We need a flat robot for our goods-to-person warehouses, a lifting AGV that drives under a rack, picks it up and brings it to the packer. Customers are tired of walking. Figure on 2,000 a year. It has to take a 1000 kg rack, lift it 60 mm in under 5 s, and have a top that turns endlessly, so the rack keeps its heading while the robot turns below. It should also swing a loaded rack 90 degrees in 4 s. Racks are 1.0 to 1.25 m square, with 920 mm between the legs and the underside 300 mm up; carry them at least 25 mm off the floor. The load's centre can be 100 mm off and about 1 m up. Each rack has a code under its middle, and the floor has codes too.

Loaded, I want 1.8 m/s and 0.5 m/s² away from rest. It must turn on the spot inside a 1.2 m circle. Floors are dry concrete, but one wheel can sit 10 mm high or low. Some sites are mezzanines, so stay under 210 kg empty. Run it on 48 V to suit our chargers, with 3 hours of mixed work per charge. Expect 400 racks a day for five years. Bottles break up there, so drips mustn't get into the electronics. People walk about: build to ISO 3691-4, stop within 3 m of seeing someone, emergency stops at both ends, and no opening over 6 mm round the moving top.

Factory cost should land under $7,500. We do our own assembly, machining, sheet metal and prototype printing. Outside we can get mouldings, forming, extrusions, gears, rubber, boards, forgings and castings of every kind, though big hard tooling has to earn its keep at this volume.

**Design reasoning**

**What the rack asks for**

The robot plus a full rack is about 1175 kg, or 11.5 kN on the floor. The lift also raises its own top, about 50 kg, so it works against 1050 × 9.81 = 10.3 kN. With rolling resistance at 2%, pulling away at 0.5 m/s² takes 230 + 588 = 818 N, or 41 N m on each of two 200 mm wheels.

The body is 830 wide, and 834 over the screw heads in its flanks, which leaves 43 on each side between the legs. It is 275 high, 25 below the rack. After 60 of lift the rack hangs 35 above the floor. Both ends are arcs about the lift axis, and the outermost bumper is at radius 545, so the robot sweeps 1090 as it turns.

**Keeping the drive wheels on the floor**

Two driven wheels on the centre line let it turn on the spot, and four casters carry the rest. Six wheels on a stiff chassis would leave a drive wheel hanging over a dip. Sprung drive wheels are no better: they can't press harder than the empty robot's weight, 175 × 9.81 / 2 = 860 N each, without lifting it off its casters. On dusty concrete at a friction of 0.3 that passes 26 N m, and 41 is needed.

So each drive wheel shares a rocker with a rear caster, and the front casters share a beam pivoted in its middle. The chassis stands on three pins and wheel load grows with payload. The wheels carry 373/558 × 212/397 = 36% of the weight, about 2050 N each, which passes 61 N m at that same friction, or 48 with the load 100 ahead. With it 100 aside, the lighter wheel passes 34 and the other gives the remaining 48 within its peak. The caster sits 35 inboard of the rocker and the wheel 42.5 outboard, so their twists largely cancel. Rockers and beam are sand-cast ductile iron.

Each drive wheel has a bought 1 kW servo and 16:1 planetary gear in one coaxial unit: 3.2 × 16 × 0.9 = 46 N m rated at 2 m/s, and 92 at peak up to half that speed. The casters are rated at 400 kg. With the load 100 ahead of centre, a front one carries (1000 × 285 + 175 × 185) / 558 / 2 = 284, and braking at 0.75 m/s² adds about 64.

**Lifting a tonne round an open centre**

One camera looks down at the floor codes and one looks up at the rack, so the middle must stay clear. A central screw is out. Four corner screws would work, but need four nuts, a belt round the middle and a way to keep them in step, which the cost aim argues against. A scissor is flat just when it must start: with its arms at 10 degrees it needs 10.3 / tan 10° = 58 kN.

One motor driving cranks wins. Two cross shafts each carry two bell cranks with 60 mm arms that swing 60 degrees, which gives exactly 60 of lift. Tie rods make the rear shaft follow the front. A crank of 30 throw pushes a lever on the front shaft through a connecting rod, and the rod sees only the 10.3 kN. Peak crank torque is 10.3 × 30 = 309 N m, about 330 with friction. A 750 W servo through a 200:1 reducer gives 2.4 × 200 × 0.85, or about 405. The crank stands at dead centre at both ends, so the rack rests without motor torque.

The rod pushes 43.5 beyond the crank's nearer bearing, which loads it with 10.3 × 82.5 / 39 = 21.8 kN. Two needle bearings in an iron bracket take this, and the reducer only turns the crank. Rods, links and cranks are drop forged. The eyes of the rods and links run on needle bearings over case-hardened pins, because they swing under full load 400 times a day. Two hardened 25 mm posts guide the frame; the turntable's peak torque puts 490 / 0.47 = 1043 N on each.

**Turning the rack**

A 1.25 m square rack of 1000 kg has an inertia of about 260 kg m². A quarter turn in 4 s needs 0.39 rad/s², or 102 N m plus bearing friction. A second 750 W servo drives a right-angle 20:1 reducer and a 25-tooth pinion on a 150-tooth slewing ring: 2.4 × 120 × 0.85 = 245 N m rated. The ring leaves the centre open. The plate carries no wires, so there is no slip ring.

**Three large castings**

Chassis, upper frame and plate are sand cast in A356-T6. The chassis has four machined levels, three clevises and the seats of the shell and fascias. A steel weldment would need the same machining after it had pulled out of shape. A die-casting tool over a metre long would not earn its keep at 2,000 a year. Iron is out on mass: the plate is about 5.5 litres, 15 kg in aluminium and 40 in iron, and the chassis's 7 mm floor alone would add another 20.

**Covers, fingers and drips**

The silver shell is vacuum formed from ABS, since its tool costs far less than a mould of that size. The smaller fascias need slots, ledges and lamp seats, so they are injection moulded. The plate's rim clears the shell by 3. When the top rises, a 3 mm aluminium skirt closes the side with 4 of gap. A gutter under the front 156 degrees of that gap leads drips past the electronics.

**Power, stops and cables**

The pack is LiFePO4, 48 V and 36 Ah, 1.7 kWh. Both wheels at rated load and the converter draw 52 A through a 63 A breaker. Drives and converter sit on faced pads of the chassis, which cools them. Scanner and stop buttons go through two channels to a safety controller, and each pressure edge has its own two-core lead. The controller watches the drives ramp down and then removes their torque. Each motor's power wires and its screened encoder cable are tied together, with free loops between screwed saddles at the rockers and the lifted frame.

**Building and servicing it**

Guide posts and running gear go into the chassis first, then drives and power board, lift, tray and battery, upper frame, slewing ring, covers and plate. Four screws free the centre sleeve and open the way to fuses and cameras. With the covers, skirt and charge bracket off, the battery lifts 62 and goes out to the rear, plate in place.

**Check against the brief**

- Rack fit: met, 834 wide over the screw heads and 275 high. Carried height: met on a level floor, 35 less a few millimetres of sag. With a drive wheel 10 low, the largest rack's corner drops up to 11 more, under the 25; if the buyer counts that, the stroke must grow.
- Turning circle: met, 1090.
- Payload and 60 mm lift under 5 s: met by calculation, 4 s at half the crank's top speed.
- Endless turning and 90 degrees in 4 s: met by calculation.
- Speed and pull-away: met by calculation, 1.8 m/s as the drives are set, where they could reach 2, and 41 N m against 46.
- Floor 10 mm out: met for the drive wheels, whose rocker tilts about 1.8 degrees to the chassis and has 2.4 before it meets a stop ring. The front beam leans on stiff buffers, so with the robot empty a front caster may leave the floor; to be tested, with softer buffers if it does.
- Mass: met on an estimate of 175 kg against 210, to be weighed.
- 48 V: met. Three hours: to be tested; steady loaded driving at about 600 W gives 2.9. Mixed work must average under 576 W, to be worked out from the buyer's routes; otherwise the pack must grow.
- Load 100 mm off centre: it stands, since the chassis can't tip back until the load is behind the rocker pins, 185 aft, or sideways until it is about 190 off. But five years of it are missed: with the load 100 aft, the girder roots are estimated at 80 to 90 MPa, about their fatigue limit, which leaves no margin. The girders must be thicker there before the chassis pattern is made, at the cost of some mass. By how much, and how they find room between the bell cranks and the wheel motors, is to be worked out. Five years of lifts is to be tested there first. The life of the lift's shafts and reducer must be worked out too.
- Stopping in 3 m: to be tested. From 2 m/s at 1 m/s², with 0.3 s of reaction, it would take 2.6 m, but a tall load well off centre would then take nearly all weight off one rear caster. So the drives are set to 1.8 m/s and to braking at 0.75 m/s², with a rack or without, and the safety controller watches both. That takes 0.54 + 2.16 = 2.7 m; the robot's stability is to be tested with the worst load.
- Openings: 4 mm, or about 5.3 if the shell is fitted hard to one side. The scatter of the formed shell comes on top of that, so the 6 mm limit is to be tested. If it is exceeded, the float in the shell's screw holes must shrink.
- Drips: met for the front electronics. At the rear they fall on the battery's case, which is drip-proof and sealed behind its sockets, and on a pair of plugs by the right wall. There the need is missed, since neither those plugs nor the pack's keep water from their contacts. Sealed kinds that fit these places are to be chosen before delivery, and the rear is to be tested. The centre sleeve lies on the plate without a seal, above the power board, and needs one.
- ISO 3691-4: missed in reverse. Emergency stops are at both ends, but the scanner looks only ahead, and in reverse there is just the pressure edge, while the legs of a raised rack stand outside it. Reversing can't be barred altogether, since the charging contacts are at the rear. So the safety controller is to allow it only when a safe signal shows the lift down, and then only at a crawl that the edge can stop before it is pressed flat. The signal's switch and wiring, for which the controller's plug has no free pin, and the speed of that crawl must be worked out before the robot runs among people. Nothing watches the sides and rear while robot or rack turns on the spot; scanners or a safe turning speed must be worked out. The whole is to be assessed.
- Cost: not costed against the $7,500; quotes are needed before release. One lift motor, sand castings and the formed shell serve it.

The model doesn't have the changes called for above yet: it still has the thinner girders, and it lacks the sealed plugs and sockets, the sleeve's seal, the limits on reversing and turning, and the safe signal that the lift is down.

design.py (build123d, millimetres) builds the pieces and their assembly, and ends with product, the parts list, where each made piece names the folder of its shop programs. Its other words: bodies: what moves as one, the first standing still; joins: how the copies of a body hold; joints: a tree, each at 0 in the pose drawn; stops: copies that meet at the end of a range; loops: pins that close a linkage; couples: gears, screws, belts and cables; rolls: how it runs on the floor; order: each copy with the way it comes from, and how far; show: about six seconds of the product at work; along: threaded on before the wire is fixed; carries: the load of its use; yearly: how many are made in a year; spec: the ratings, loads, sizes and flows of such a product; drives: what moves each axis; tools: tool points with their payload; unit: two parts of one bought reducer or screw; harnesses: wires and cables with their ends, holds and runs, cut to length. Part 1 of 5:

FILE: design.py
"""Low-profile lifting warehouse robot: 1090 x 830 x 275 mm, 1000 kg payload, 60 mm lift, endless turntable.

The origin is on the floor between the drive wheels; +x is the robot's left and it drives toward -y.
"""
from functools import cache
from math import acos, asin, atan2, cos, degrees, hypot, radians, sin, sqrt, tan

from build123d import *


def polar(r, angle, centre=(0, 0)):
    return (centre[0] + r * cos(radians(angle)), centre[1] + r * sin(radians(angle)))


def slope(angle):
    return tan(radians(angle))


def corners(x, y):
    return [(x, y), (-x, y), (-x, -y), (x, -y)]


SIDES = (1, -1)  # left, right
ENDS = (0, 180)  # front, rear

# ---- Skin
HALF_WIDTH = 415
BAND_R, BAND_TOP, BAND_CORNER, BAND_DRAFT = 535, 82, 10, 1
SILL_KNEE, SILL_FALL = 340, 17
UNDERSIDE = 34
WALL, SHELL_T = 3.5, 3.2
SEAM = 0.6
INSIDE_R, RIB_ROOT_R, CREASE_R = WALL / 2, 0.8, 3  # inside corners of the mouldings
SHUT_OFF = 4  # the lean of an edge along which the halves of a mould shut
FASCIA_R, FASCIA_LEAN, FASCIA_CORNER = 532, 1, 22
CREASE_Z = 208
SEAM_R, SEAM_Z = 503, 235
SEAM_KINK, SEAM_END = 46, (401, 276)  # the seam leaves its arc here and runs straight to the flank
SHOULDER = ((380, 265), (SEAM_R, SEAM_Z), (560, 216))  # (r, z) on its arc
SHELL_HOLE_R = 391
FLANK_FOOT, FLANK_FOOT_Y, FLANK_LEAN, FLANK_RAKE, FLANK_CORNER = 53, 212, 2.5, 20, 16
WING_ROOT_Y, WING_TAPER = 180, 0.8
BEVEL_Z, BEVEL_ARC, BEVEL_ANGLE, BEVEL_BLEND, RIDGE_BLEND = 243, 1400, 30, 36, 18
PANEL_FOOT, PANEL_FOOT_Y, PANEL_DEPTH, PANEL_LEAN, PANEL_RAKE, PANEL_CORNER = 78, 152, 4.5, 1.2, 15, 16
PANEL_RAMP = 13  # a soft edge for the formed sheet
SLOT_Z, SLOT_H, SLOT_BACK = 164, 22, 470
PORT_Z, PORT_MOUTH, PORT_BACK, PORT_TAPER = 142, (116, 76), 486, 22
LAMP_TIP_X, LAMP_TIP_Y, LAMP_BACK_Y, LAMP_Z = 241, 473, 304, (89, 217)
LAMP_DRAFT, LAMP_WING = 0.6, 33  # the lamp's lower edge leans over this length of the wing
GATE_ROOM = 0.8  # the seam at a lens's tips takes the vestige of its gate
TONGUE_X, TONGUE_Z = 387, (112, 192)
LEDGE_W, LEDGE_T, GLUE_GAP, LENS_GAP = 3.5, 1.5, 0.1, 0.2
LAMP_BOSS_X, LAMP_BOSS_Y, LAMP_BOSS_PITCH = 394, 322, 68
LIGHT_PITCH, LIGHT_MOUTH, LIGHT_R, LIGHT_TIP = 100, (386, 324), 520, 29.5  # a light guide runs from the lamp board along each arm of the C
BUTTON_Z, BUTTON_ANGLE, BUTTON_SEAT_R, BUTTON_WELL_D = 152, 36.5, 524, 24
STOP_U, STOP_WELL_D, STOP_SEAT_R, WELL_T, WELL_RIB_R = 44, 54, 513, 2.5, 22
STOP_POST_U, STOP_POST_SIZE, STOP_POST_STEP, STOP_POST_TOP = 69, (20, 26), 122, 166  # a post of the chassis takes a blow on the stop button
STOP_HOLE, BUTTON_HOLE = 22.3, 19.2  # IEC 60947-5-1 panel cut-out; 19 mm push button
FRONT_BUTTONS = [(-59, 0), (-24, 0)]
KEY_SWITCH, REAR_BUTTONS = (-44, 0), [(-12, 17), (-12, -17)]
FASCIA_SCREWS, FASCIA_SCREW_Z = (-17, 17), 96
FASCIA_REST, REST_T = 44.3, 8  # a rib as thick as the rim backs each corner against knocks
SHELL_SCREW_Y, SHELL_SCREW_Z = 188, 66
SHELL_PAD_W, SHELL_PAD_TOP, LUG_TOP = 14, 76, FASCIA_SCREW_Z + 9
COVER_HOLE, SEAT_STOCK, SEAT_GAP, BACKING_GAP = 7.5, 2.5, 0.1, 1  # the covers lie on milled seats, and float on their screws until these are tight
BUMPER_Z, BUMPER_H, BUMPER_R, BUMPER_SPAN = 57, 16, 545, 97
RAIL_SPAN, RAIL_T, RAIL_SCREWS, BUMPER_LEAD_ANGLE = 88, 3.5, (-42, -21, 0, 21, 42), 47.3

# ---- Turntable
TOP, PAD_T = 275, 4
PLATE_R, PLATE_HOLE_R, PLATE_RIM_Z = 388, 100, 253
PLATE_Z = TOP - PAD_T
EDGE_BREAK = 0.4  # on the cut edges that a hand meets
OUTER_PADS, OUTER_PAD_R, OUTER_PAD_GAP = 12, (282, 384), 12
OUTER_PAD_ANGLES = [360 / OUTER_PADS * (k + 0.5) for k in range(OUTER_PADS)]
INNER_PADS, INNER_PAD_R, INNER_PAD_GAP = 6, (101, 251), 12
RECESS_R, RECESS_Z = INNER_PAD_R[1] + 1, PLATE_Z - 3.5
GROOVES, GROOVE_END_R = [360 / INNER_PADS * (k + 0.5) for k in range(INNER_PADS)], 258
GROOVE_SCREWS = [polar(240, angle) for angle in GROOVES]  # they close the threads by which the plate is held for milling and hoisted
SLEEVE_Z, SLEEVE_SCREWS = 257, [polar(94, 45 + 90 * k) for k in range(4)]
WINDOW_D, WINDOW_T = 70, 2
SLEEVE_FLOOR, SLEEVE_FLOOR_R, SLEEVE_MOUTH_R, SLEEVE_HOLE_R, SLEEVE_T = 192, 48, 85, 24, 3
SKIRT_R, SKIRT_T, SKIRT_Z, SKIRT_SCREW_Z = 384, 3, (193, 251), 199.5  # a stiff metal hoop, all but flush with the plate's rim: no finger enters beside the shell
GUTTER_R, GUTTER_Z, GUTTER_T, GUTTER_SPAN = (377, 397), (188, 195), 1.5, 156  # leads what drips through the slot round the plate past the electronics
MODULE, RING_TEETH, PINION_TEETH, BACKLASH = 3, 150, 25, 0.15
RACE_R, RING_BORE_R, RING_H = 195, 170, 26
SEAT_Z, RING_TOP = 216, 248
INNER_RING_SCREWS = [polar(182, 15 + 30 * k) for k in range(12)]
OUTER_RING_SCREWS = [polar(208, 15 + 30 * k) for k in range(12)]
PINION_ANGLE = -66
PINION_AT = polar(MODULE * (RING_TEETH + PINION_TEETH) / 2, PINION_ANGLE)
PINION_Z, PINION_HUB_H, PINION_H, PINION_BORE, PINION_HUB_D, PINION_RECESS = 206, 16, 40, 20, 40, (30, 8)
HOME_SWITCH_AT, HOME_FLAG_Z = (268, -218), 249

# ---- Chassis
FLOOR, RIM_T, CAST_DRAFT, GATE_TRIM, FLOOR_WINDOW = 41, 8, 1.5, 0.6, 90
SINK_Z, DECK, PEDESTAL, TRAY_Z = 45, 56, 82, 135  # the four machined levels
CHASSIS_STOCK, SINK_OVERRUN, FEED_WEB = 3, 2.5, (26, 80)  # a web as thick as the converter's raw pad feeds it from the girder; the cutter runs so far past a pad
SIDE_WALL_X, SIDE_WALL_TOP, GIRDER_TOP, OUTRIGGER_TOP, CROSS_RIB_Y = (395, 403), 74, 96, 66, 123
HAUNCH_X, HAUNCH_KNEES, HAUNCH_TAPER = (128, 153), (58, 78), 29  # each girder widens into its pedestals, so far from the front and the rear shaft
RELIEF_AT, RELIEF_Z, RELIEF_R, RAMPS = 53, PEDESTAL - 1, 25, (15, 150)  # and comes down to each in a ramp and a radius
DRAIN_D, DRAINS = 6.6, [(side * x, y) for x, y in ((110, 400), (355, 270), (200, 56), (300, -250), (170, -480), (85, -180)) for side in SIDES]  # they also bolt the casting to its fixture

# ---- Running gear
TRACK, WHEEL_D, WHEEL_W, HUB_D = 660, 200, 50, 170
AXLE_Z = WHEEL_D / 2
ROCKER_X, ROCKER_W, ROCKER_RING_D, ROCKER_FLATS, ARM_T = 287.5, 25, 146, 142, 22
PIVOT_Y, PIVOT_D, PIVOT_SEAT, PIVOT_BOSS_D, PIVOT_W, PIVOT_GRIP = 185, 25, 28, 48, 40, 78
PIVOT_BUSH_L, PIVOT_BUSH_FLANGE, PIVOT_BUSH_BEND, PIVOT_CHAMFER = 15, (35, 1.5), 1, 1.5  # ISO 3547; both mouths of a seat clear the bend under the flange
CLEVIS_GAP, CLEVIS_FLOOR, CLEVIS_TOP = PIVOT_W + 2 * PIVOT_BUSH_FLANGE[1] + 0.3, 68, 124
ARM_HALF_H, ARM_FLAT = 27, 20
BUFFER_ARM, BUFFER_D, BUFFER_H, BUFFER_PRELOAD = 106, 40, 25, 0.5  # both buffers press on the beam, so the front casters resist roll from the start
BUFFER_SEAT, BUFFER_SEAT_W = AXLE_Z - DECK - BUFFER_H + BUFFER_PRELOAD, BUFFER_D + 6
NOSE_AT, NOSE_Z, STOP_RING, STOP_SLEEVE = (282.5, -100), (84.5, 107.5), (13.5, 32, 16), (8.4, 14, 80)  # a rocker's nose plays between two rings: bore, diameter, height
ROCK = 2.6  # a drive wheel follows a bump or a dip of 12 mm
REAR_CASTER_X, REAR_CASTER_Y, BEAM_Y, FRONT_CASTER_X = 252.5, 375, -395, 200
CASTER_D, CASTER_TRAIL, CASTER_PLATE, CASTER_HOLES, CASTER_WELL = 75, 22, 92, corners(36, 36), 142
CASTER_PAD_T, CASTER_PAD_FLARE = (24, 14), 60  # the pad is thickest next to its arm, and runs out into it
ROCKER_PAD_T = (CASTER_PAD_T[0], 9)  # a rocker's pad ends thinner, so that it stays under the rear buttons when the load presses the nose into its stop ring
CASTERS = [(side * REAR_CASTER_X, REAR_CASTER_Y) for side in SIDES] + [(side * FRONT_CASTER_X, BEAM_Y) for side in SIDES]
DRIVE_LENGTH, DRIVE_PILOT, DRIVE_FLANGE_T, DRIVE_FACE, DRIVE_SPIGOT = 198, 108, 12, 46, 50
DRIVE_MOTOR_D, DRIVE_CAP, MOTOR_WELL = 110, (88, 10), (153, 72)  # the short, wide motor of a wheel drive; it dips into the floor from this x outward, over this width
DRIVE_SCREWS = [polar(63, 22.5 + 45 * k) for k in range(8)]
WHEEL_SCREWS = [polar(37, 60 * k) for k in range(6)]
WHEEL_BACK = TRACK / 2 - WHEEL_W / 2 - ROCKER_X - ROCKER_W / 2
WHEEL_DISC = DRIVE_FACE - WHEEL_BACK
RUNNING_FIT, PRESS_FIT = 0.04, 0.05
RACE_FIT, CUP_FIT, NEEDLE_PLAY, FORK_FIT = 0.01, 0.02, 0.03, 0.02  # needle bearings: race h6, seat N6, needles F8

# ---- Lift; places are (y, z)
STROKE = 60
THROW, ARM, SWING = STROKE / 2, 60, 60
SHAFT_Z, SHAFT_YS, CRANK_Y = 108, (-118, 222), -258
LINK_LENGTH, BELL_ANGLE = 90, 110
EYE_W, EYE_D, SIDE_GAP, FORGE_DRAFT, WEB_T = 20, 39, 0.5, 5, 12
TIE_BOSS_W = 28  # sets the tie rods out, 4.5 clear of the heads of the lift pins
PIN_D, PIN_HEAD, CUP_D = 20, (2.5, 3), 26  # HK2020; a pin's head: how far it stands out, and how thick
ROD_PIN_D, ROD_CUP_D, ROD_EYE_W, ROD_EYE_D = 25, 32, 30, 46  # HK2530
BELL_X, BELL_HUB, BELL_BORE = 110, (60, 32), 40
LEVER_X, LEVER_HUB, LEVER_BORE = 12, (70, 64), 45
CRANK_WEB, CRANK_BORE, CRANK_JOURNAL, MAIN_BEARING = (72, 16), 32, 58, (72, 22)  # two RNA4910 carry the crank, and the reducer only turns it
JOURNAL_D, BLOCK_SEAT, BLOCK_W, BLOCK_SCREW, BLOCK_FOOT_H = 30, 34, 24, 36, 26
DOWEL_D, DOWEL_L, DOWEL_DEPTH, BLOCK_DOWEL = 8, 24, 13, 22  # the dowels take the thrust of the rods
DOWEL_SLOT = (DOWEL_D + 2, DOWEL_D + 0.03)  # the lift bracket's front dowel only sets its direction, so the pitch of the two is free
LINK_X, TIE_X, ROD_X = BELL_X - EYE_W - SIDE_GAP, BELL_X + (TIE_BOSS_W + EYE_W) / 2 + SIDE_GAP, LEVER_X + ROD_EYE_W + SIDE_GAP
CRANK_X = LEVER_X + ROD_EYE_W / 2 - CRANK_WEB[1] / 2
BLOCK_X = BELL_X + BELL_HUB[1] / 2 + SIDE_GAP + BLOCK_W / 2
LIFT_ARM_ANGLE = 180 + SWING / 2
ROD_ANGLE = degrees(asin(ARM * cos(radians(SWING / 2)) / (SHAFT_YS[0] - CRANK_Y)))
ROD_LENGTH = (SHAFT_YS[0] - CRANK_Y) * cos(radians(ROD_ANGLE))
TIE_LENGTH = SHAFT_YS[1] - SHAFT_YS[0]
LEVER_ANGLE = 90 + ROD_ANGLE + SWING / 2
CRANK_PIN = polar(-THROW, ROD_ANGLE, (CRANK_Y, SHAFT_Z))
LEVER_PIN = polar(ARM, LEVER_ANGLE, (SHAFT_YS[0], SHAFT_Z))
LIFT_PINS = [polar(ARM, LIFT_ARM_ANGLE, (y, SHAFT_Z)) for y in SHAFT_YS]
TIE_PINS = [polar(ARM, LIFT_ARM_ANGLE - BELL_ANGLE, (y, SHAFT_Z)) for y in SHAFT_YS]
FRAME_PINS = [(y, z + LINK_LENGTH) for y, z in LIFT_PINS]
KEYS = {20: (6, 6, 3.5, 2.8), 32: (10, 8, 5, 3.3), 40: (12, 8, 5, 3.3), 45: (14, 9, 5.5, 3.8)}  # DIN 6885: width, height, depth in shaft, in hub
KEY_LENGTH = {20: 25, 32: 70, 40: 32, 45: 63}  # the bell cranks' keys are square-ended, and bear over the whole hub
KEY_PAIR = (0, 180)  # the hubs on the cross shafts have two keys each
CIRCLIPS = {20: (19, 1.3, 1.2), 25: (23.9, 1.3, 1.2), 58: (55, 2.15, 2)}  # DIN 471: groove diameter, groove width, thickness
BRACKET_X, BRACKET_W, BRACKET_EAR_H, BRACKET_BOSS_D, BRACKET_RECESS = -55, 20, 22, 94, 14
BRACKET_FOOT_X, BRACKET_SCREWS = -27, corners(23, 78)
REDUCER_X, BRACKET_NOSE_X = BRACKET_X - BRACKET_W / 2, CRANK_X - CRANK_WEB[1] / 2 - 1
MAIN_BEARING_XS = (REDUCER_X + BRACKET_RECESS, BRACKET_NOSE_X - MAIN_BEARING[1])
SPACER_BORE, SPACER_D, SPACER_L = 65, MAIN_BEARING[0] - 0.15, MAIN_BEARING_XS[1] - MAIN_BEARING_XS[0] - MAIN_BEARING[1]
REDUCER_PILOT, REDUCER_LENGTH, REDUCER_FLANGE_T, REDUCER_SHOULDER, REDUCER_SHAFT = 90, 150, 12, 8, 82
REDUCER_SCREWS = [polar(68, 45 + 90 * k) for k in range(4)]
SERVO_FLANGE, SERVO_PILOT, SERVO_SHAFT, SERVO_LENGTH = 80, 70, 19, 165  # the usual 750 W servo face
SERVO_SCREWS = [polar(45, 45 + 90 * k) for k in range(4)]
POSTS, POST_D, POST_Z = [(side * 235, -90) for side in SIDES], 25, (46, 246)
POST_VENT = 8  # lets the air out from under a post
POST_BOSS_D, POST_FILLET, POST_RIB = 50, 6, ((196, -205), 18, 70)  # the rib's far end, thickness and top
POST_SLAB, POST_SLAB_TOP = [(BLOCK_X, -50), (244, -50), (276, -82), (276, -117), (226, -117), POST_RIB[0], (BLOCK_X, -154)], 54  # leads a post's moment into the girder
GUIDE_SEAT, GUIDE_Z, GUIDE_LENGTH, GUIDE_PLAY = 30, 150, 40, 0.2  # the play takes up the pitch and lean of the posts, and warmth
FRAME_TOP, FRAME_UNDER, FRAME_RIB_Z, FRAME_HOLE_R = 213, 204, 191, 132
FORK_W, FORK_GAP, FORK_ROOF, FORK_GRIP = 43, EYE_W + 2 * SIDE_GAP, 189, 45
FRAME_ARMS = [72 * k - 90 for k in range(5)]  # none lies over the battery
ANGLE_FACE_Z, ANGLE_PILOT, ANGLE_DROP, ANGLE_REACH = 201, 60, 91, 75
ANGLE_SCREWS = corners(32, 32)
ANGLE_SCREW_Z = FRAME_TOP - 1
GEARBOX_WEB, GEARBOX_WEB_R, GEARBOX_WEB_SPAN = [(-34, -38), (60, 0)], 200, 36  # from the gearbox seat a web flares into the ring, so many degrees each way

# ---- Electrical units and their brackets
SHEET_T, BEND_R, BOARD_T = 3, 4, 1.6
BATTERY_SIZE, BATTERY_AT, BATTERY_Z, BATTERY_HOLES = (360, 160, 142), (0, 372), 45, corners(166, 89)
SERVO_DRIVE_SIZE, SERVO_DRIVE_HOLES = (110, 74, 32), [(60, 0), (-60, 0)]
SERVO_DRIVES = [((200, 138), 90), ((-200, 138), 90), ((-308, -158), 180), ((308, -158), 0)]  # wheels, lift, turntable
RESISTOR_SIZE, RESISTORS, RESISTOR_HOLES = (60, 30, 26), [(side * 199, 254) for side in SIDES], [(35, 0), (-35, 0)]
POWER_BOARD_SIZE, POWER_BOARD_AT, POWER_BOARD_HOLES = (84, 176), (84, 22), [(x, y) for x in (-37, 37) for y in (-83, 0, 83)]
CONVERTER_SIZE, CONVERTER_AT, CONVERTER_HOLES = (90, 60, 30), (-90, 55), [(50, 0), (-50, 0)]
SWITCHGEAR_H, SWITCHGEAR_HOLES, STUD_PITCH = 84, [(29, 0), (-29, 0)], 26
BREAKER_AT, CONTACTOR_AT, DIODE_AT, DIODE_SIZE = (-34, 168), (34, 168), (104, 474), (46, 26, 24)
BRIDGE_W, BRIDGE_LEG_Y, BRIDGE_FOOT_Y, BRIDGE_TOP, BRIDGE_HOLES = 60, 52, 82, 138, corners(18, 74)
CAMERA_HOLES = [(16, 29), (-16, -29)]
TRAY_SIZE, TRAY_AT, TRAY_HOLES, TRAY_NOTCH = (488, 118), (0, -391), corners(102, 49), (88, 11)
CONTROL_BOARD_SIZE, CONTROL_BOARD_AT, STANDOFF_H = (180, 84), (0, -380), 8
CONTROL_BOARD_HOLES = [(x, y) for x in (-85, 0, 85) for y in (-37, 37)]
COMPUTER_SIZE, COMPUTER_AT, COMPUTER_HOLES = (102, 108, 40), (-177, -393), [(57, 26), (-57, -44)]
SAFETY_SIZE, SAFETY_AT, SAFETY_HOLES = (50, 100, 24), (152, -391), [(31, -30), (-31, 24)]
LIDAR_AT, LIDAR_Z, LIDAR_SIZE, LIDAR_HOLES = (0, -482), SLOT_Z - 67, (80, 80, 95), corners(28, 22)
LIDAR_STAND_W, LIDAR_LEG_X, LIDAR_FOOT_X, LIDAR_STAND_HOLES = 60, 46, 76, [(66, 0), (-66, 0)]
CHARGE_BRACKET_Y, CHARGE_BRACKET_W, CHARGE_FOOT_HOLES, CHARGE_HOLE_X = 457, 114, [(48, 24), (-48, 24)], 46
SWITCH_BRACKET_X, SWITCH_BRACKET_Y, SWITCH_BRACKET_W, SWITCH_FOOT_HOLES = -160, -102, 84, [(30, 26), (-30, 26)]
SWITCH_SPOTS = [polar(ARM, LIFT_ARM_ANGLE - BELL_ANGLE - turn, (SHAFT_YS[0], SHAFT_Z)) for turn in (0, SWING)]
SWITCH_FACE_X = -152
LAMP_BOARD_SIZE, LAMP_BOARD_OFFSET = (32, 112), 11
EAR_T, TIE_MOUNT_H, FASCIA_TIE_Z, FASCIA_TIES = 3, 5, 195.5, (-22, -8, 11, 23)
SADDLE_H, SADDLE_FLOOR, DRIVE_SADDLE, FRAME_SADDLE, FRAME_SADDLE_Z = 10, 2.5, -62, (224, -222), 195  # screwed saddles hold the cables on both sides of each joint
DRIVE_SADDLE_XS, DRIVE_SADDLE_Y = (11, -11), DRIVE_MOTOR_D / 2 + 1  # a thread for the left unit's saddle, and one for the right's
CABLE_POSTS = [((254, 122), 105), ((-254, 122), 75), ((224, -132), 0)]
CLINCH_HOLE, STANDOFF_HOLE, GROMMET_HOLE = 5.4, 4.2, 8  # self-clinching M4 nut and M3 standoff
CLEARANCE = {3: 3.4, 4: 4.5, 5: 5.5, 6: 6.6, 8: 9, 10: 11}


def placed(spots, at, turn=0):
    return [polar(hypot(x, y), degrees(atan2(y, x)) + turn, at) for x, y in spots]


CLEVISES = [((side * ROCKER_X, PIVOT_Y), 0) for side in SIDES] + [((0, BEAM_Y), 90)]
BUFFERS = [(side * BUFFER_ARM, BEAM_Y) for side in SIDES]
NOSES = [(side * NOSE_AT[0], NOSE_AT[1]) for side in SIDES]
PIVOT_LOCKS = [polar((CLEVIS_GAP + PIVOT_GRIP) / 4 - 1, turn, at) for at, turn in CLEVISES]
BLOCKS = [(side * BLOCK_X, y) for y in SHAFT_YS for side in SIDES]
RELIEFS = [(y + way * RELIEF_AT, RELIEF_Z + RELIEF_R) for y, way in zip(SHAFT_YS, SIDES)]
BLOCK_SCREWS = [(x, y + side * BLOCK_SCREW) for x, y in BLOCKS for side in SIDES]
LIFT_BRACKET_SCREWS = placed(BRACKET_SCREWS, (BRACKET_FOOT_X, CRANK_Y))
BRACKET_FEET = [(BRACKET_FOOT_X, CRANK_Y + side * BRACKET_SCREWS[0][1]) for side in SIDES]
BRACKET_RIBS = (((BRACKET_FOOT_X - 10, SHAFT_YS[0]), 26), ((0, BEAM_Y + 31), 16))  # from each foot: to, thickness
DOWELS = [(x, y + BLOCK_DOWEL) for x, y in BLOCKS] + BRACKET_FEET
POWER_BOARD_SCREWS = placed(POWER_BOARD_HOLES, POWER_BOARD_AT)
BATTERY_SCREWS = placed(BATTERY_HOLES, BATTERY_AT)
TRAY_SCREWS = placed(TRAY_HOLES, TRAY_AT)
SINKS = [  # what gets warm lies on a faced pad of the floor, with thermal paste: size, holes, place, turn
    *((SERVO_DRIVE_SIZE, SERVO_DRIVE_HOLES, at, turn) for at, turn in SERVO_DRIVES), (CONVERTER_SIZE, CONVERTER_HOLES, CONVERTER_AT, 90),
    *((RESISTOR_SIZE, RESISTOR_HOLES, at, 0) for at in RESISTORS), (DIODE_SIZE, SWITCHGEAR_HOLES, DIODE_AT, 0),
]
SINK_PADS = [((2 * holes[0][0] + 12, size[1]), at, turn) for size, holes, at, turn in SINKS]
FEED_WEB_AT = (CONVERTER_AT[0] - CONVERTER_SIZE[1] / 2 - SINK_OVERRUN, CONVERTER_AT[1])
SINK_SCREWS = [spot for _, holes, at, turn in SINKS for spot in placed(holes, at, turn)]
DECK_SCREWS = [
    *(spot for at in (BREAKER_AT, CONTACTOR_AT) for spot in placed(SWITCHGEAR_HOLES, at, 90)),
    *BRIDGE_HOLES,
    *placed(LIDAR_STAND_HOLES, LIDAR_AT),
    *placed(CHARGE_FOOT_HOLES, (0, CHARGE_BRACKET_Y)),
    *placed(SWITCH_FOOT_HOLES, (SWITCH_BRACKET_X, SWITCH_BRACKET_Y), 90),
]
TRAY_UNIT_SCREWS = placed(COMPUTER_HOLES, COMPUTER_AT) + placed(SAFETY_HOLES, SAFETY_AT)
CONTROL_BOARD_SCREWS = placed(CONTROL_BOARD_HOLES, CONTROL_BOARD_AT)
CHASSIS_TAPS = [  # thread, level, depth of thread, boss, places
    (3, DECK, 8, 9, POWER_BOARD_SCREWS), (5, DECK, 11, 14, DECK_SCREWS), (8, DECK, 13, BUFFER_D, BUFFERS), (6, DECK, 11, 16, BATTERY_SCREWS),
    (10, PEDESTAL, 22, 24, BLOCK_SCREWS + LIFT_BRACKET_SCREWS), (5, TRAY_Z, 11, 19, TRAY_SCREWS + [at for at, _ in CABLE_POSTS]),
]
THROUGH_TAPS = [(5, SINK_Z, SINK_SCREWS), (8, DECK, NOSES)]
PITCH = {3: 0.5, 4: 0.7, 5: 0.8, 6: 1, 8: 1.25, 10: 1.5}
LIFT_BAY, LIFT_BAY_TOP = [(196, SHAFT_YS[0]), (196, -305), (15, -374)], 45.5  # the floor is thicker where the lift drive thrusts against the front shaft
CHASSIS_RIBS = [  # from, to, thickness, top; each has its mirror image
    ((0, SHAFT_YS[1]), (BLOCK_X, SHAFT_YS[1]), 22, 75), ((143, SHAFT_YS[1]), (249, SHAFT_YS[1]), 28, 79), ((255, SHAFT_YS[1]), (399, SHAFT_YS[1]), 16, OUTRIGGER_TOP),
    ((0, BEAM_Y), (BUFFER_ARM, BEAM_Y), 30, 54), ((0, BEAM_Y), (62, BEAM_Y), 22, 65),
    (TRAY_SCREWS[0], TRAY_SCREWS[3], 22, 53.5),  # feeds the posts of the tray as the casting freezes
    ((0, CROSS_RIB_Y), (BLOCK_X, CROSS_RIB_Y), 13, 80), ((0, SHAFT_YS[0]), (BLOCK_X, SHAFT_YS[0]), 14, 70),
    ((BLOCK_X, SHAFT_YS[0]), (BLOCK_X, SHAFT_YS[1]), 16, 79), ((BLOCK_X, -58), (BLOCK_X, 162), 15, GIRDER_TOP), ((0, -425), (0, -526), 12, 76),
    ((BLOCK_X, -109), (399, -109), 10, 54), ((309, -109), (357, -109), 9, 112),  # the second keeps the tyre's spray off the drive ahead of it
    ((BLOCK_X, -154), (196, -205), 13, 63), ((196, -205), (196, -305), 14, 57), ((196, -305), (15, -368), 11, 62), ((15, -422), (150, -508), 10, 52),
]


# ================================================================ Sketches and plain features
def outline(plane, points, radius=0):
    with BuildSketch(plane) as sketch:
        with BuildLine():
            turning = sum(a[0] * b[1] - b[0] * a[1] for a, b in zip(points, [*points[1:], points[0]]))
            Polyline(*(points if turning > 0 else points[::-1]), close=True)
        make_face()
        if radius:
            fillet(sketch.vertices(), radius)
    return sketch.sketch


def circles(plane, d, spots=((0, 0),)):
    with BuildSketch(plane) as sketch:
        with Locations(*spots):
            Circle(d / 2)
    return sketch.sketch


def rectangles(plane, w, h, radius=0, spots=((0, 0),)):
    with BuildSketch(plane) as sketch:
        with Locations(*spots):
            RectangleRounded(w, h, radius) if radius else Rectangle(w, h)
    return sketch.sketch


def level(z):
    return Plane.XY.offset(z)


def boss(d, z0, z1, spots=((0, 0),), draft=0, mode=Mode.ADD):
    """Round bosses from z0 to z1 on the part that is being built."""
    extrude(circles(level(z0), d, spots), z1 - z0, taper=draft, mode=mode)


def bore(d, z0, z1, spots=((0, 0),)):
    boss(d, z0, z1, spots, mode=Mode.SUBTRACT)


def pad(w, h, z0, z1, radius=0, spots=((0, 0),), draft=0, mode=Mode.ADD):
    extrude(rectangles(level(z0), w, h, radius, spots), z1 - z0, taper=draft, mode=mode)


def cross_hole(d, at, along, depth, mode=Mode.SUBTRACT):
    extrude(circles(Plane(at, z_dir=along), d), depth, mode=mode)


def turned(profile, mode=Mode.ADD):
    """A profile of (r, z), revolved about z."""
    revolve(outline(Plane.XZ, profile), Axis.Z, mode=mode)


def radial(r, angle, z):
    """A point so many degrees to the left of straight ahead, and the way from there to the lift axis."""
    return (*polar(r, angle - 90), z), (*polar(1, angle + 90), 0)


# ================================================================ Skin
def flank_x(z):
    return HALF_WIDTH - (z - FLANK_FOOT) * slope(FLANK_LEAN)


def fascia_r(z):
    return FASCIA_R - (z - BAND_TOP) * slope(FASCIA_LEAN)


def rake_y(z):
    return FLANK_FOOT_Y + (z - FLANK_FOOT) * slope(FLANK_RAKE)


def flank_edge(x, grow):
    """Side view of the foot of the shell's flank, with its rounded corners."""
    half = [(rake_y(z) + grow / cos(radians(FLANK_RAKE)), z) for z in (FLANK_FOOT - grow, 130)]
    return outline(Plane.YZ.offset(x), half + [(-y, z) for y, z in half[::-1]], FLANK_CORNER + grow)


@cache
def flank_body(inset):
    """All that lies inside the left flank and the arched bevel above it."""
    with BuildPart() as body:
        top = Plane((flank_x(BEVEL_Z), 0, BEVEL_Z), x_dir=(cos(radians(FLANK_LEAN)), 0, sin(radians(FLANK_LEAN))), z_dir=(0, -1, 0))
        axis = Axis(top.from_local_coords((0, -BEVEL_ARC)), top.x_dir)
        knee = (-inset, -inset * slope(BEVEL_ANGLE / 2))
        crest = polar(90, 90 + BEVEL_ANGLE, knee)
        with BuildSketch(top, mode=Mode.PRIVATE) as section:
            Polygon((-inset, -400), knee, crest, (-1100, crest[1]), (-1100, -400), align=None)
            fillet(section.vertices().sort_by_distance((*knee, 0))[0], BEVEL_BLEND - inset)
            Polygon((crest[0], 0), (crest[0], 300), (-1100, 300), (-1100, 0), align=None)
        revolve(section.sketch.rotate(axis, -35), axis, 70)
    return body.part


@cache
def dome(inset):
    """Shoulders, bevels and flanks, so far inside the outer skin."""
    with BuildPart() as body:
        arc = [(r - inset * 0.26, z - inset * 0.97) for r, z in SHOULDER]
        with BuildSketch(Plane.YZ):
            with BuildLine():
                ThreePointArc(*arc)
                Polyline(arc[2], (arc[2][0] + 10, 0), (0, 0), (0, arc[0][1]), arc[0])
            make_face()
        revolve(axis=Axis.Z)
        for turn in ENDS:
            add(flank_body(inset).rotate(Axis.Z, turn), mode=Mode.INTERSECT)
        ridges = [e for e in body.edges() if e.length > 600 and abs((e @ 0.5).X) > SHOULDER[0][0] + 1 and abs((e @ 0.5).Y) < 50]
        fillet(sorted(ridges, key=lambda e: (e @ 0.5).Z)[-2:], RIDGE_BLEND - inset)
    return body.part


@cache
def nose(inset):
    """The front end of the skin: leaning wall, rounded corners, wings and brow."""
    with BuildPart() as body:
        turned([(0, 10), (fascia_r(10) - inset, 10), (fascia_r(270) - inset, 270), (0, 270)])
        x = flank_x(0) - inset
        tip = x - 400 * slope(WING_TAPER)
        extrude(outline(Plane.XY, [(x, -WING_ROOT_Y), (-x, -WING_ROOT_Y), (-tip, -WING_ROOT_Y - 400), (tip, -WING_ROOT_Y - 400)]), 280, taper=FLANK_LEAN, mode=Mode.INTERSECT)
        fillet([e for e in body.edges() if e.bounding_box().size.Z > 200 and e.center().Y < -300], FASCIA_CORNER - inset)
        run = (fascia_r(CREASE_Z) - SEAM_R) / (SEAM_Z - CREASE_Z)
        brow = SEAM_R - inset * hypot(1, run)
        turned([(0, 0), (brow + run * SEAM_Z, 0), (brow - run * 50, SEAM_Z + 50), (0, SEAM_Z + 50)], Mode.INTERSECT)
        if inset > WALL / 2:
            crease = body.edges().filter_by(GeomType.CIRCLE).sort_by_distance((0, -FASCIA_R, CREASE_Z))[0]
            fillet(crease, CREASE_R + WALL - inset)
        add(dome(inset), mode=Mode.INTERSECT)
    return body.part


@cache
def shell_zone(gap):
    """The room that the silver shell takes; the fascias have the rest. Across the robot, where the mouldings scatter most, the gap is double."""
    with BuildPart() as zone:
        boss(2 * (SEAM_R + gap), 0, 300)
        for sx, sy in corners(1, 1):
            wedge = [(sy * (rake_y(z) + gap), z) for z in (-10, 310)] + [(sy * 600, 310), (sy * 600, -10)]
            extrude(outline(Plane.YZ.offset(sx * (SEAM_END[0] - 0.5 + 2 * gap)), wedge), sx * 150, mode=Mode.SUBTRACT)
            kink, end = Vector(polar(SEAM_R, SEAM_KINK)), Vector(SEAM_END)
            corner = [kink + (end - kink) * -0.5, kink + (end - kink) * 1.3, Vector(520, 450)]
            extrude(outline(Plane.XY, [(sx * (p.X + gap / 2), sy * (p.Y + gap)) for p in corner]), 300, mode=Mode.SUBTRACT)
    return zone.part


def flank_panel(inset):
    """The sunk panel in the left flank; it runs out toward the top."""
    with BuildPart() as panel:
        out = (cos(radians(PANEL_LEAN)), 0, sin(radians(PANEL_LEAN)))
        floor = Plane((flank_x(PANEL_FOOT) - PANEL_DEPTH - inset, 0, PANEL_FOOT), x_dir=(0, 1, 0), z_dir=out)
        sections = []
        for rise in (0, 8):
            grow = rise / slope(PANEL_RAMP) + inset * slope(PANEL_RAMP / 2)
            foot = PANEL_FOOT_Y + grow * slope(45 - PANEL_RAKE / 2)
            head = foot + (240 + 2 * grow) * slope(PANEL_RAKE)
            sections.append(outline(floor.offset(rise), [(-foot, -grow), (foot, -grow), (head, 240 + grow), (-head, 240 + grow)], PANEL_CORNER + grow))
        loft(sections, ruled=True)
    return panel.part


@cache
def shell_body(inset):
    with BuildPart() as body:
        add(dome(inset))
        for turn in ENDS:
            add(flank_panel(inset).rotate(Axis.Z, turn), mode=Mode.SUBTRACT)
    return body.part


SHELL_SCREWS = [((sx * flank_x(SHELL_SCREW_Z), y, SHELL_SCREW_Z), (-sx * cos(radians(FLANK_LEAN)), 0, -sin(radians(FLANK_LEAN))))
                for sx, y in corners(1, SHELL_SCREW_Y)]


def make_shell():
    with BuildPart() as shell:
        add(shell_body(0))
        add(shell_body(SHELL_T), mode=Mode.SUBTRACT)
        add(shell_zone(0), mode=Mode.INTERSECT)
        split(bisect_by=level(FLANK_FOOT), keep=Keep.TOP)
        fillet([e for e in shell.edges().group_by(Axis.Z)[0] if e.length < 2 * SHELL_T], FLANK_CORNER)
        bore(2 * SHELL_HOLE_R, 200, 300)
        for at, along in SHELL_SCREWS:
            cross_hole(COVER_HOLE, Vector(at) - Vector(along), along, 6)
    return shell.part


def facing(y):
    """A plane for front views, so far ahead of the axle."""
    return Plane.XZ.offset(y)


def tongue(grow, start=180):
    """The black field inside the C of the left corner lamp."""
    low, high = TONGUE_Z[0] - grow, TONGUE_Z[1] + grow
    with BuildPart() as field:
        extrude(outline(facing(LAMP_BACK_Y), [(start, low), (TONGUE_X + grow, low), (TONGUE_X + grow, high), (start, high)], 10 + grow), 220, taper=LAMP_DRAFT)
    return field.part


def lamp_side_view(grow):
    back, low, high = grow - LAMP_BACK_Y - 0.5, LAMP_Z[0] - grow, LAMP_Z[1] + grow
    knee = (back - LAMP_WING, low - 4 * LAMP_WING / 300)
    with BuildSketch(Plane.YZ) as side_view:
        Polygon((back, knee[1] + LAMP_WING * slope(SHUT_OFF)), (back, high), (back - 300, high + 4), (back - 300, low - 4), knee, align=None)
        fillet(side_view.vertices().group_by(Axis.X)[-1], 14 + grow)
    return side_view.sketch


@cache
def lamp_field(grow):
    """The left corner lamp with the tongue that it embraces, seen from the front."""
    with BuildPart() as field:
        tip, low, high = LAMP_TIP_X - grow - 20 * slope(LAMP_DRAFT), LAMP_Z[0] - grow, LAMP_Z[1] + grow
        front_view = outline(facing(LAMP_TIP_Y + 20), [(tip, low - 4), (450, low - 4), (450, high + 4), (tip + 25, high + 4), (tip, high - 13 - grow / 2)], 5 + grow)
        extrude(front_view, LAMP_BACK_Y - grow - LAMP_TIP_Y - 20, taper=LAMP_DRAFT)
        extrude(lamp_side_view(grow), 460, mode=Mode.INTERSECT)
    return field.part


@cache
def lamp_window(grow):
    """The C of the left corner lamp."""
    with BuildPart() as window:
        add(lamp_field(grow))
        add(tongue(-grow), mode=Mode.SUBTRACT)
    return window.part


def rebates(grow, depth):
    """Seats of the two lenses and the button panel, down to a depth under the skin."""
    with BuildPart() as seats:
        add([lamp_field(grow), lamp_window(grow).mirror(Plane.YZ)])
        add(nose(depth), mode=Mode.SUBTRACT)
    return seats.part


@cache
def skin_layer(outer, inner):
    with BuildPart() as layer:
        add(nose(outer))
        add(nose(inner), mode=Mode.SUBTRACT)
    return layer.part


def lidar_slot(grow):
    with BuildPart() as slot:
        extrude(rectangles(facing(SLOT_BACK - grow), 2 * (LAMP_TIP_X - 9 + grow), SLOT_H - 2 + 2 * grow, 2 + grow, [(0, SLOT_Z)]), 70, taper=-1)
        fillet(slot.edges().group_by(Axis.Y)[-1], INSIDE_R + grow)
    return slot.part


def lidar_notch(grow=0):
    with BuildPart() as notch:
        extrude(rectangles(facing(SLOT_BACK - 10), 78 + 2 * grow, 50, 0, [(0, SLOT_Z)]), 56 + grow, taper=SHUT_OFF)
    return notch.part


def charge_funnel(grow):
    with BuildPart() as funnel:
        narrowing = 2 * (fascia_r(PORT_Z) - PORT_BACK) * slope(PORT_TAPER) - 2 * grow * slope(45 - PORT_TAPER / 2)
        extrude(rectangles(facing(PORT_BACK - grow), PORT_MOUTH[0] - narrowing, PORT_MOUTH[1] - narrowing, 0, [(0, PORT_Z)]), 60, taper=-PORT_TAPER)
        fillet([e for e in funnel.edges() if e.bounding_box().size.Y > 1], 2 + grow)
        fillet(funnel.edges().group_by(Axis.Y)[-1], INSIDE_R + grow)
    return funnel.part


def wing_sill_z(y):
    return BAND_TOP - SILL_FALL * (1 - y / SILL_KNEE)


def sill_line(lift):
    """Side view of what lies under the front fascia; the sill falls along the wing."""
    return [(-600, 0), (0, 0), (0, wing_sill_z(0) + lift), (-SILL_KNEE, BAND_TOP + lift), (-600, BAND_TOP + lift)]


def fascia_screw(angle):
    at, (x, y, _) = radial(fascia_r(FASCIA_SCREW_Z), angle, FASCIA_SCREW_Z)
    return at, tuple(Vector(x, y, -slope(FASCIA_LEAN)).normalized())


def on_inner_wall(edge):
    return all(abs(hypot(p.X, p.Y) + WALL - fascia_r(p.Z)) < 0.01 for p in edge.positions((0, 0.3, 0.6, 1)))


@cache
def fascia_blank():
    with BuildPart() as fascia:
        add(rebates(LEDGE_W - 1, WALL + LEDGE_T))
        add(nose(WALL / 2), mode=Mode.INTERSECT)
        add(skin_layer(0, WALL))
        add(shell_zone(SEAM), mode=Mode.SUBTRACT)
        extrude(outline(Plane.YZ, sill_line(SEAM)), 500, both=True, mode=Mode.SUBTRACT)
        ledge = SEAM_Z - WALL - 0.3  # the shell's edge lies on it
        section = outline(Plane.XZ, [(SEAM_R - 8, ledge - 2.3), (SEAM_R + 2.5, ledge - 2.7), (SEAM_R + 2.5, ledge), (SEAM_R - 8, ledge - 0.4)])
        revolve(section.rotate(Axis.Z, -135), Axis.Z, 90)
        add(rebates(0, WALL + GLUE_GAP), mode=Mode.SUBTRACT)
        add([lamp_window(-LEDGE_W), lamp_window(-LEDGE_W).mirror(Plane.YZ)], mode=Mode.SUBTRACT)
        add(tongue(-LEDGE_W, LAMP_TIP_X + LEDGE_W), mode=Mode.SUBTRACT)
    return fascia.part


@cache
def fascia_moulding(front):
    recess = lidar_slot if front else charge_funnel
    with BuildPart() as fascia:
        add(recess(WALL))
        add(nose(WALL / 2), mode=Mode.INTERSECT)
        add(fascia_blank())
        fillet([e for e in fascia.edges().filter_by_position(Axis.Z, LAMP_Z[0], TONGUE_Z[1]) if abs(e.center().X) < LAMP_TIP_X - LEDGE_W and on_inner_wall(e)], INSIDE_R)
        add(recess(0), mode=Mode.SUBTRACT)
        if front:
            add(lidar_notch(), mode=Mode.SUBTRACT)
        else:
            extrude(rectangles(facing(PORT_BACK - 5), 70, 30, 3, [(0, PORT_Z)]), 6, mode=Mode.SUBTRACT)
    return fascia.part


def drilled_fascia(front):
    with BuildPart() as fascia:
        add(fascia_moulding(front))
        for at, along in map(fascia_screw, FASCIA_SCREWS):
            cross_hole(COVER_HOLE, Vector(at) - Vector(along), along, 6)
    return fascia.part


def make_front_fascia():
    return drilled_fascia(True)


def make_rear_fascia():
    return drilled_fascia(False)


LAMP_BOSSES = [(LAMP_BOSS_X, BUTTON_Z + side * LAMP_BOSS_PITCH / 2) for side in SIDES]


def light_guides():
    """Each takes the light of three LEDs at its mouth; the frosting of its back edge, denser toward the tip, is not drawn"""
    with BuildPart() as guides:
        for z in (BUTTON_Z + side * LIGHT_PITCH / 2 for side in SIDES):
            revolve(outline(Plane.XZ, [(500, z - 1.3), (534, z - 1.9), (534, z + 1.9), (500, z + 1.3)]).rotate(Axis.Z, -70), Axis.Z, 40)
        x, y = LIGHT_MOUTH[0], -LIGHT_MOUTH[1]
        knee, tip = (x - 1, -sqrt(LIGHT_R**2 - (x - 1) ** 2)), polar(FASCIA_R - WALL, LIGHT_TIP - 90)
        with BuildSketch() as from_above:
            with BuildLine():
                ThreePointArc(knee, polar(LIGHT_R + 2, -51), tip)
                Polyline(tip, (tip[0], -500), (420, -500), (420, y), (x, y), knee)
            make_face()
            fillet(from_above.vertices().sort_by_distance((*knee, 0))[0], 30)
        extrude(amount=300, both=True, mode=Mode.INTERSECT)
        add(nose(WALL / 2), mode=Mode.INTERSECT)
    return guides.part


@cache
def make_left_lens():
    with BuildPart() as posts:  # they carry the lamp board
        extrude(circles(facing(LAMP_BOSS_Y), 6, LAMP_BOSSES), 50, taper=-0.6)
        add(nose(WALL / 2), mode=Mode.INTERSECT)
    with BuildPart() as lens:
        add(skin_layer(0, WALL))
        add(lamp_window(-LENS_GAP), mode=Mode.INTERSECT)
        split(bisect_by=Plane((LAMP_TIP_X + GATE_ROOM, -LAMP_TIP_Y, 0), z_dir=(1, -slope(LAMP_DRAFT), 0)), keep=Keep.TOP)
        add([posts.part, light_guides()])
        roots = [e for e in lens.edges().filter_by(GeomType.CIRCLE) if abs(abs(e.center().Z - BUTTON_Z) - LIGHT_PITCH / 2) < 2]
        fillet([e for e in lens.edges() if (e.is_closed or e in roots) and on_inner_wall(e)], RIB_ROOT_R)
        extrude(circles(facing(LAMP_BOSS_Y), 2.4, LAMP_BOSSES), 10, taper=0.6, mode=Mode.SUBTRACT)
    return lens.part


def make_right_lens():
    with BuildPart() as lens:
        mirror(make_left_lens(), Plane.YZ)
    return lens.part


def button_plane(r):
    at, inward = radial(r, BUTTON_ANGLE, BUTTON_Z)
    return Plane(at, x_dir=(*polar(1, BUTTON_ANGLE), 0), z_dir=-Vector(inward))


def button_wells(buttons, grow, deeper=0):
    """Flat seats for the stop and the small buttons, sunk into the curved panel."""
    with BuildPart() as wells:
        extrude(circles(button_plane(STOP_SEAT_R - grow), STOP_WELL_D - 4 + 2 * grow, [(STOP_U, 0)]), 25, taper=-8)
        fillet(wells.faces().sort_by(Axis(button_plane(0).location))[0].edges(), WELL_T / 2 + grow)
        extrude(circles(button_plane(BUTTON_SEAT_R - grow - deeper), BUTTON_WELL_D + 2 * grow, buttons), 12, taper=-3)
        for angle in () if grow else range(0, 360, 90):
            extrude(bar(button_plane(STOP_SEAT_R), *(polar(r, angle, (STOP_U, 0)) for r in (WELL_RIB_R + 1, 30)), 2.4), 25, taper=1, mode=Mode.SUBTRACT)
    return wells.part


def button_panel(buttons):
    with BuildPart() as backing:
        add(button_wells(buttons, WELL_T, INSIDE_R))
        add(nose(WALL / 2), mode=Mode.INTERSECT)
    with BuildPart() as panel:
        add(skin_layer(0, WALL))
        add(tongue(-0.1), mode=Mode.INTERSECT)
        split(bisect_by=Plane.YZ.offset(LAMP_TIP_X + 0.3), keep=Keep.TOP)
        add(backing.part)
        fillet([e for e in panel.edges() if e.is_closed and on_inner_wall(e)], INSIDE_R)
        nut_seats = circles(button_plane(BUTTON_SEAT_R - WELL_T), BUTTON_WELL_D + 2 * (WELL_T + INSIDE_R), buttons)
        extrude(nut_seats, -WELL_T, mode=Mode.SUBTRACT)
        add(button_wells(buttons, 0), mode=Mode.SUBTRACT)
        extrude(circles(button_plane(500), STOP_HOLE, [(STOP_U, 0)]), 30, mode=Mode.SUBTRACT)
        extrude(circles(button_plane(500), BUTTON_HOLE, buttons), 30, mode=Mode.SUBTRACT)
    return panel.part


def make_front_button_panel():
    return button_panel(FRONT_BUTTONS)


def make_rear_button_panel():
    return button_panel([KEY_SWITCH, *REAR_BUTTONS])


@cache
def make_bumper_rail():
    with BuildPart() as rail:
        revolve(outline(Plane.XZ, [(BAND_R + r, z) for r, z in rail_section()]).rotate(Axis.Z, -90 - RAIL_SPAN / 2), Axis.Z, RAIL_SPAN)
        for angle in RAIL_SCREWS:
            at, inward = radial(BAND_R + RAIL_T, angle, 0)
            with Locations(Plane(at, z_dir=-Vector(inward))):
                CounterSinkHole(CLEARANCE[3] / 2, 3.4, 5, 90)
    return rail.part


def rail_section(grow=0):
    """A low T, over whose head the safety edge snaps."""
    half = [(-grow, 4.5 + grow), (1.5 - grow, 4.5 + grow), (1.5 - grow, 5.3 + grow), (RAIL_T + grow, 5.3 + grow)]
    return half + [(r, -z) for r, z in half[::-1]]


def make_safety_edge():
    with BuildPart() as edge:
        with BuildSketch(Plane.XZ, mode=Mode.PRIVATE) as section:
            with Locations((BAND_R + 0.2, 0)):
                Rectangle(BUMPER_R - BAND_R - 0.2, BUMPER_H, align=(Align.MIN, Align.CENTER))
            fillet(section.vertices().group_by(Axis.X)[-1], 6.5)
        revolve(section.sketch.rotate(Axis.Z, -90 - BUMPER_SPAN / 2), Axis.Z, BUMPER_SPAN)
        for side in SIDES:
            end = side * BUMPER_SPAN / 2 - 90
            cap = [polar(BAND_R + 2, end + side * 0.1), polar(BUMPER_R + 1, end + side * 0.1), polar(BUMPER_R + 1, end - side * 1.1)]
            extrude(outline(Plane.XY, cap), BUMPER_H, both=True, mode=Mode.SUBTRACT)
        groove = outline(Plane.XZ, [(BAND_R + r, z) for r, z in rail_section(0.05)])
        revolve(groove.rotate(Axis.Z, -90.2 - RAIL_SPAN / 2), Axis.Z, RAIL_SPAN + 0.4, mode=Mode.SUBTRACT)
    return edge.part

# ================================================================ Chassis
def tapped(d, face, depth, spots, way=-1, mode=Mode.SUBTRACT):
    """Blind threads from a level face, with the tap drill running on beyond them."""
    boss(d, face, face + way * depth, spots, mode=mode)
    boss(tap_drill(d), face, face + way * (depth + 3 * PITCH[d]), spots, mode=mode)


def countersinks(d, face, way, spots, mode=Mode.SUBTRACT):
    """Breaks the mouths of holes that run this way from a level face."""
    with Locations(*[Plane((*spot, face), z_dir=(0, 0, way)) for spot in spots]):
        Cone(d / 2 + EDGE_BREAK, d / 2 - EDGE_BREAK, 2 * EDGE_BREAK, align=(Align.CENTER, Align.CENTER, Align.MIN), mode=mode)


def dowel_holes(face, spots):
    """Reamed blind holes into a face, with the drill running on beyond them."""
    extrude(circles(face, DOWEL_D, spots), -DOWEL_DEPTH, mode=Mode.SUBTRACT)
    extrude(circles(face.offset(-DOWEL_DEPTH), DOWEL_D - 0.2, spots), -0.5, mode=Mode.SUBTRACT)
    extrude(circles(face.offset(-DOWEL_DEPTH - 0.5), DOWEL_D - 0.2, spots), -2.3, taper=59, mode=Mode.SUBTRACT)


def tap_drill(d):
    return 6.8 if d == 8 else d - PITCH[d]


def bar(plane, a, b, width):
    with BuildSketch(plane) as sketch:
        SlotCenterPoint(((a[0] + b[0]) / 2, (a[1] + b[1]) / 2), b, width)
    return sketch.sketch


def plan(z, r, x, corner):
    with BuildSketch(level(z)) as sketch:
        Circle(r)
        Rectangle(2 * x, 3 * r, mode=Mode.INTERSECT)
        fillet(sketch.vertices(), corner)
    return sketch.sketch


def rim_holes():
    """Holes through the rim: thread (or None), diameter, mouth, way in, depth."""
    holes = [(5, 5, tuple(Vector(at) + Vector(way) * SHELL_T), way, 19) for at, way in SHELL_SCREWS]
    for end in ENDS:
        holes += [(5, 5, tuple(Vector(at) + Vector(way) * WALL), way, 17) for at, way in (fascia_screw(end + a) for a in FASCIA_SCREWS)]
        holes += [(3, 3, *radial(BAND_R, end + a, BUMPER_Z), 12) for a in RAIL_SCREWS]
        holes += [(None, GROMMET_HOLE, *radial(BAND_R, end + BUMPER_LEAD_ANGLE, BUMPER_Z), 12)]
    return holes


def band_x(z):
    return HALF_WIDTH - (z - UNDERSIDE) * slope(BAND_DRAFT)


def lug_r(z):
    return fascia_r(z) - WALL - SEAT_GAP


def shell_seat_x(z):
    return flank_x(z) - SHELL_T - SEAT_GAP


FLANK_FLAT_Y, NOTCH_CUT = FLANK_FOOT_Y - FLANK_CORNER * slope(45 - FLANK_RAKE / 2), 6  # where a corner of the flank begins, and the cutter for it
REST_TOP, SHELL_SEAT_Y, NOTCH_X = LAMP_Z[0] + LEDGE_W, FLANK_FLAT_Y - NOTCH_CUT, SIDE_WALL_X[1] + 0.5
REST_R, STOP_POST_R = fascia_r(REST_TOP) - WALL - LEDGE_T - BACKING_GAP, STOP_SEAT_R - WELL_T - BACKING_GAP
SILL_CUT, LUG_CLEAR = 18, 2.3  # the sill is milled so wide, up to so many degrees from each lug
SILL_SPANS = [(end - 90 + a + LUG_CLEAR, end - 90 + b - LUG_CLEAR) for end in ENDS for a, b in zip((-55, *FASCIA_SCREWS), (*FASCIA_SCREWS, 55))]


def post_root(stock):
    """The boss of the left guide post, blended into its slab and its fore-aft rib."""
    with BuildPart() as root:
        (end, thickness, top), foot = POST_RIB, FLOOR - 1
        pad(300, 300, foot, POST_SLAB_TOP, spots=POSTS[:1])
        boss(POST_BOSS_D, foot, PEDESTAL + stock, POSTS[:1], CAST_DRAFT)
        extrude(bar(level(foot), POSTS[0], end, thickness), top - foot, taper=CAST_DRAFT)
        flank = max(root.faces().filter_by(GeomType.CONE), key=lambda face: face.area)
        fillet([e for e in flank.edges() if abs(e.center().Z - top) < 0.01], POST_FILLET)
        fillet(root.faces().filter_by(Plane.XY).sort_by(Axis.Z)[1].inner_wires()[0].edges(), POST_FILLET)
        extrude(outline(Plane.YZ, [(end[1] + 50, top), (end[1] - 20, top), (end[1] - 20, top - 10)]), 300, mode=Mode.SUBTRACT)  # the rib runs out under the motors
        with BuildPart(mode=Mode.INTERSECT):
            extrude(outline(level(foot), POST_SLAB, 5), 50, taper=CAST_DRAFT)
            extrude(bar(level(foot), POSTS[0], end, thickness + 2 * POST_FILLET + 1), 50, taper=CAST_DRAFT)
    return root.part


def girder_haunches(stock):
    """The pedestals of the left bearing blocks, each with the end of the girder that runs into it"""
    with BuildPart() as haunches:
        (inner, outer), foot = HAUNCH_X, FLOOR - 1
        for shaft, way, knee in zip(SHAFT_YS, SIDES, HAUNCH_KNEES):
            tip = knee + HAUNCH_TAPER
            from_above = [(inner, -BLOCK_SCREW), (outer, -BLOCK_SCREW), (outer, knee), (BLOCK_X + 6, tip), (BLOCK_X - 6, tip), (inner, knee)]
            extrude(outline(level(foot), [(x, shaft + way * y) for x, y in from_above], 5), GIRDER_TOP - foot, taper=CAST_DRAFT)
            pad(2 * BLOCK_W, 2 * RELIEF_AT, PEDESTAL + stock, GIRDER_TOP, 0, [(BLOCK_X, shaft)], mode=Mode.SUBTRACT)
    return haunches.part
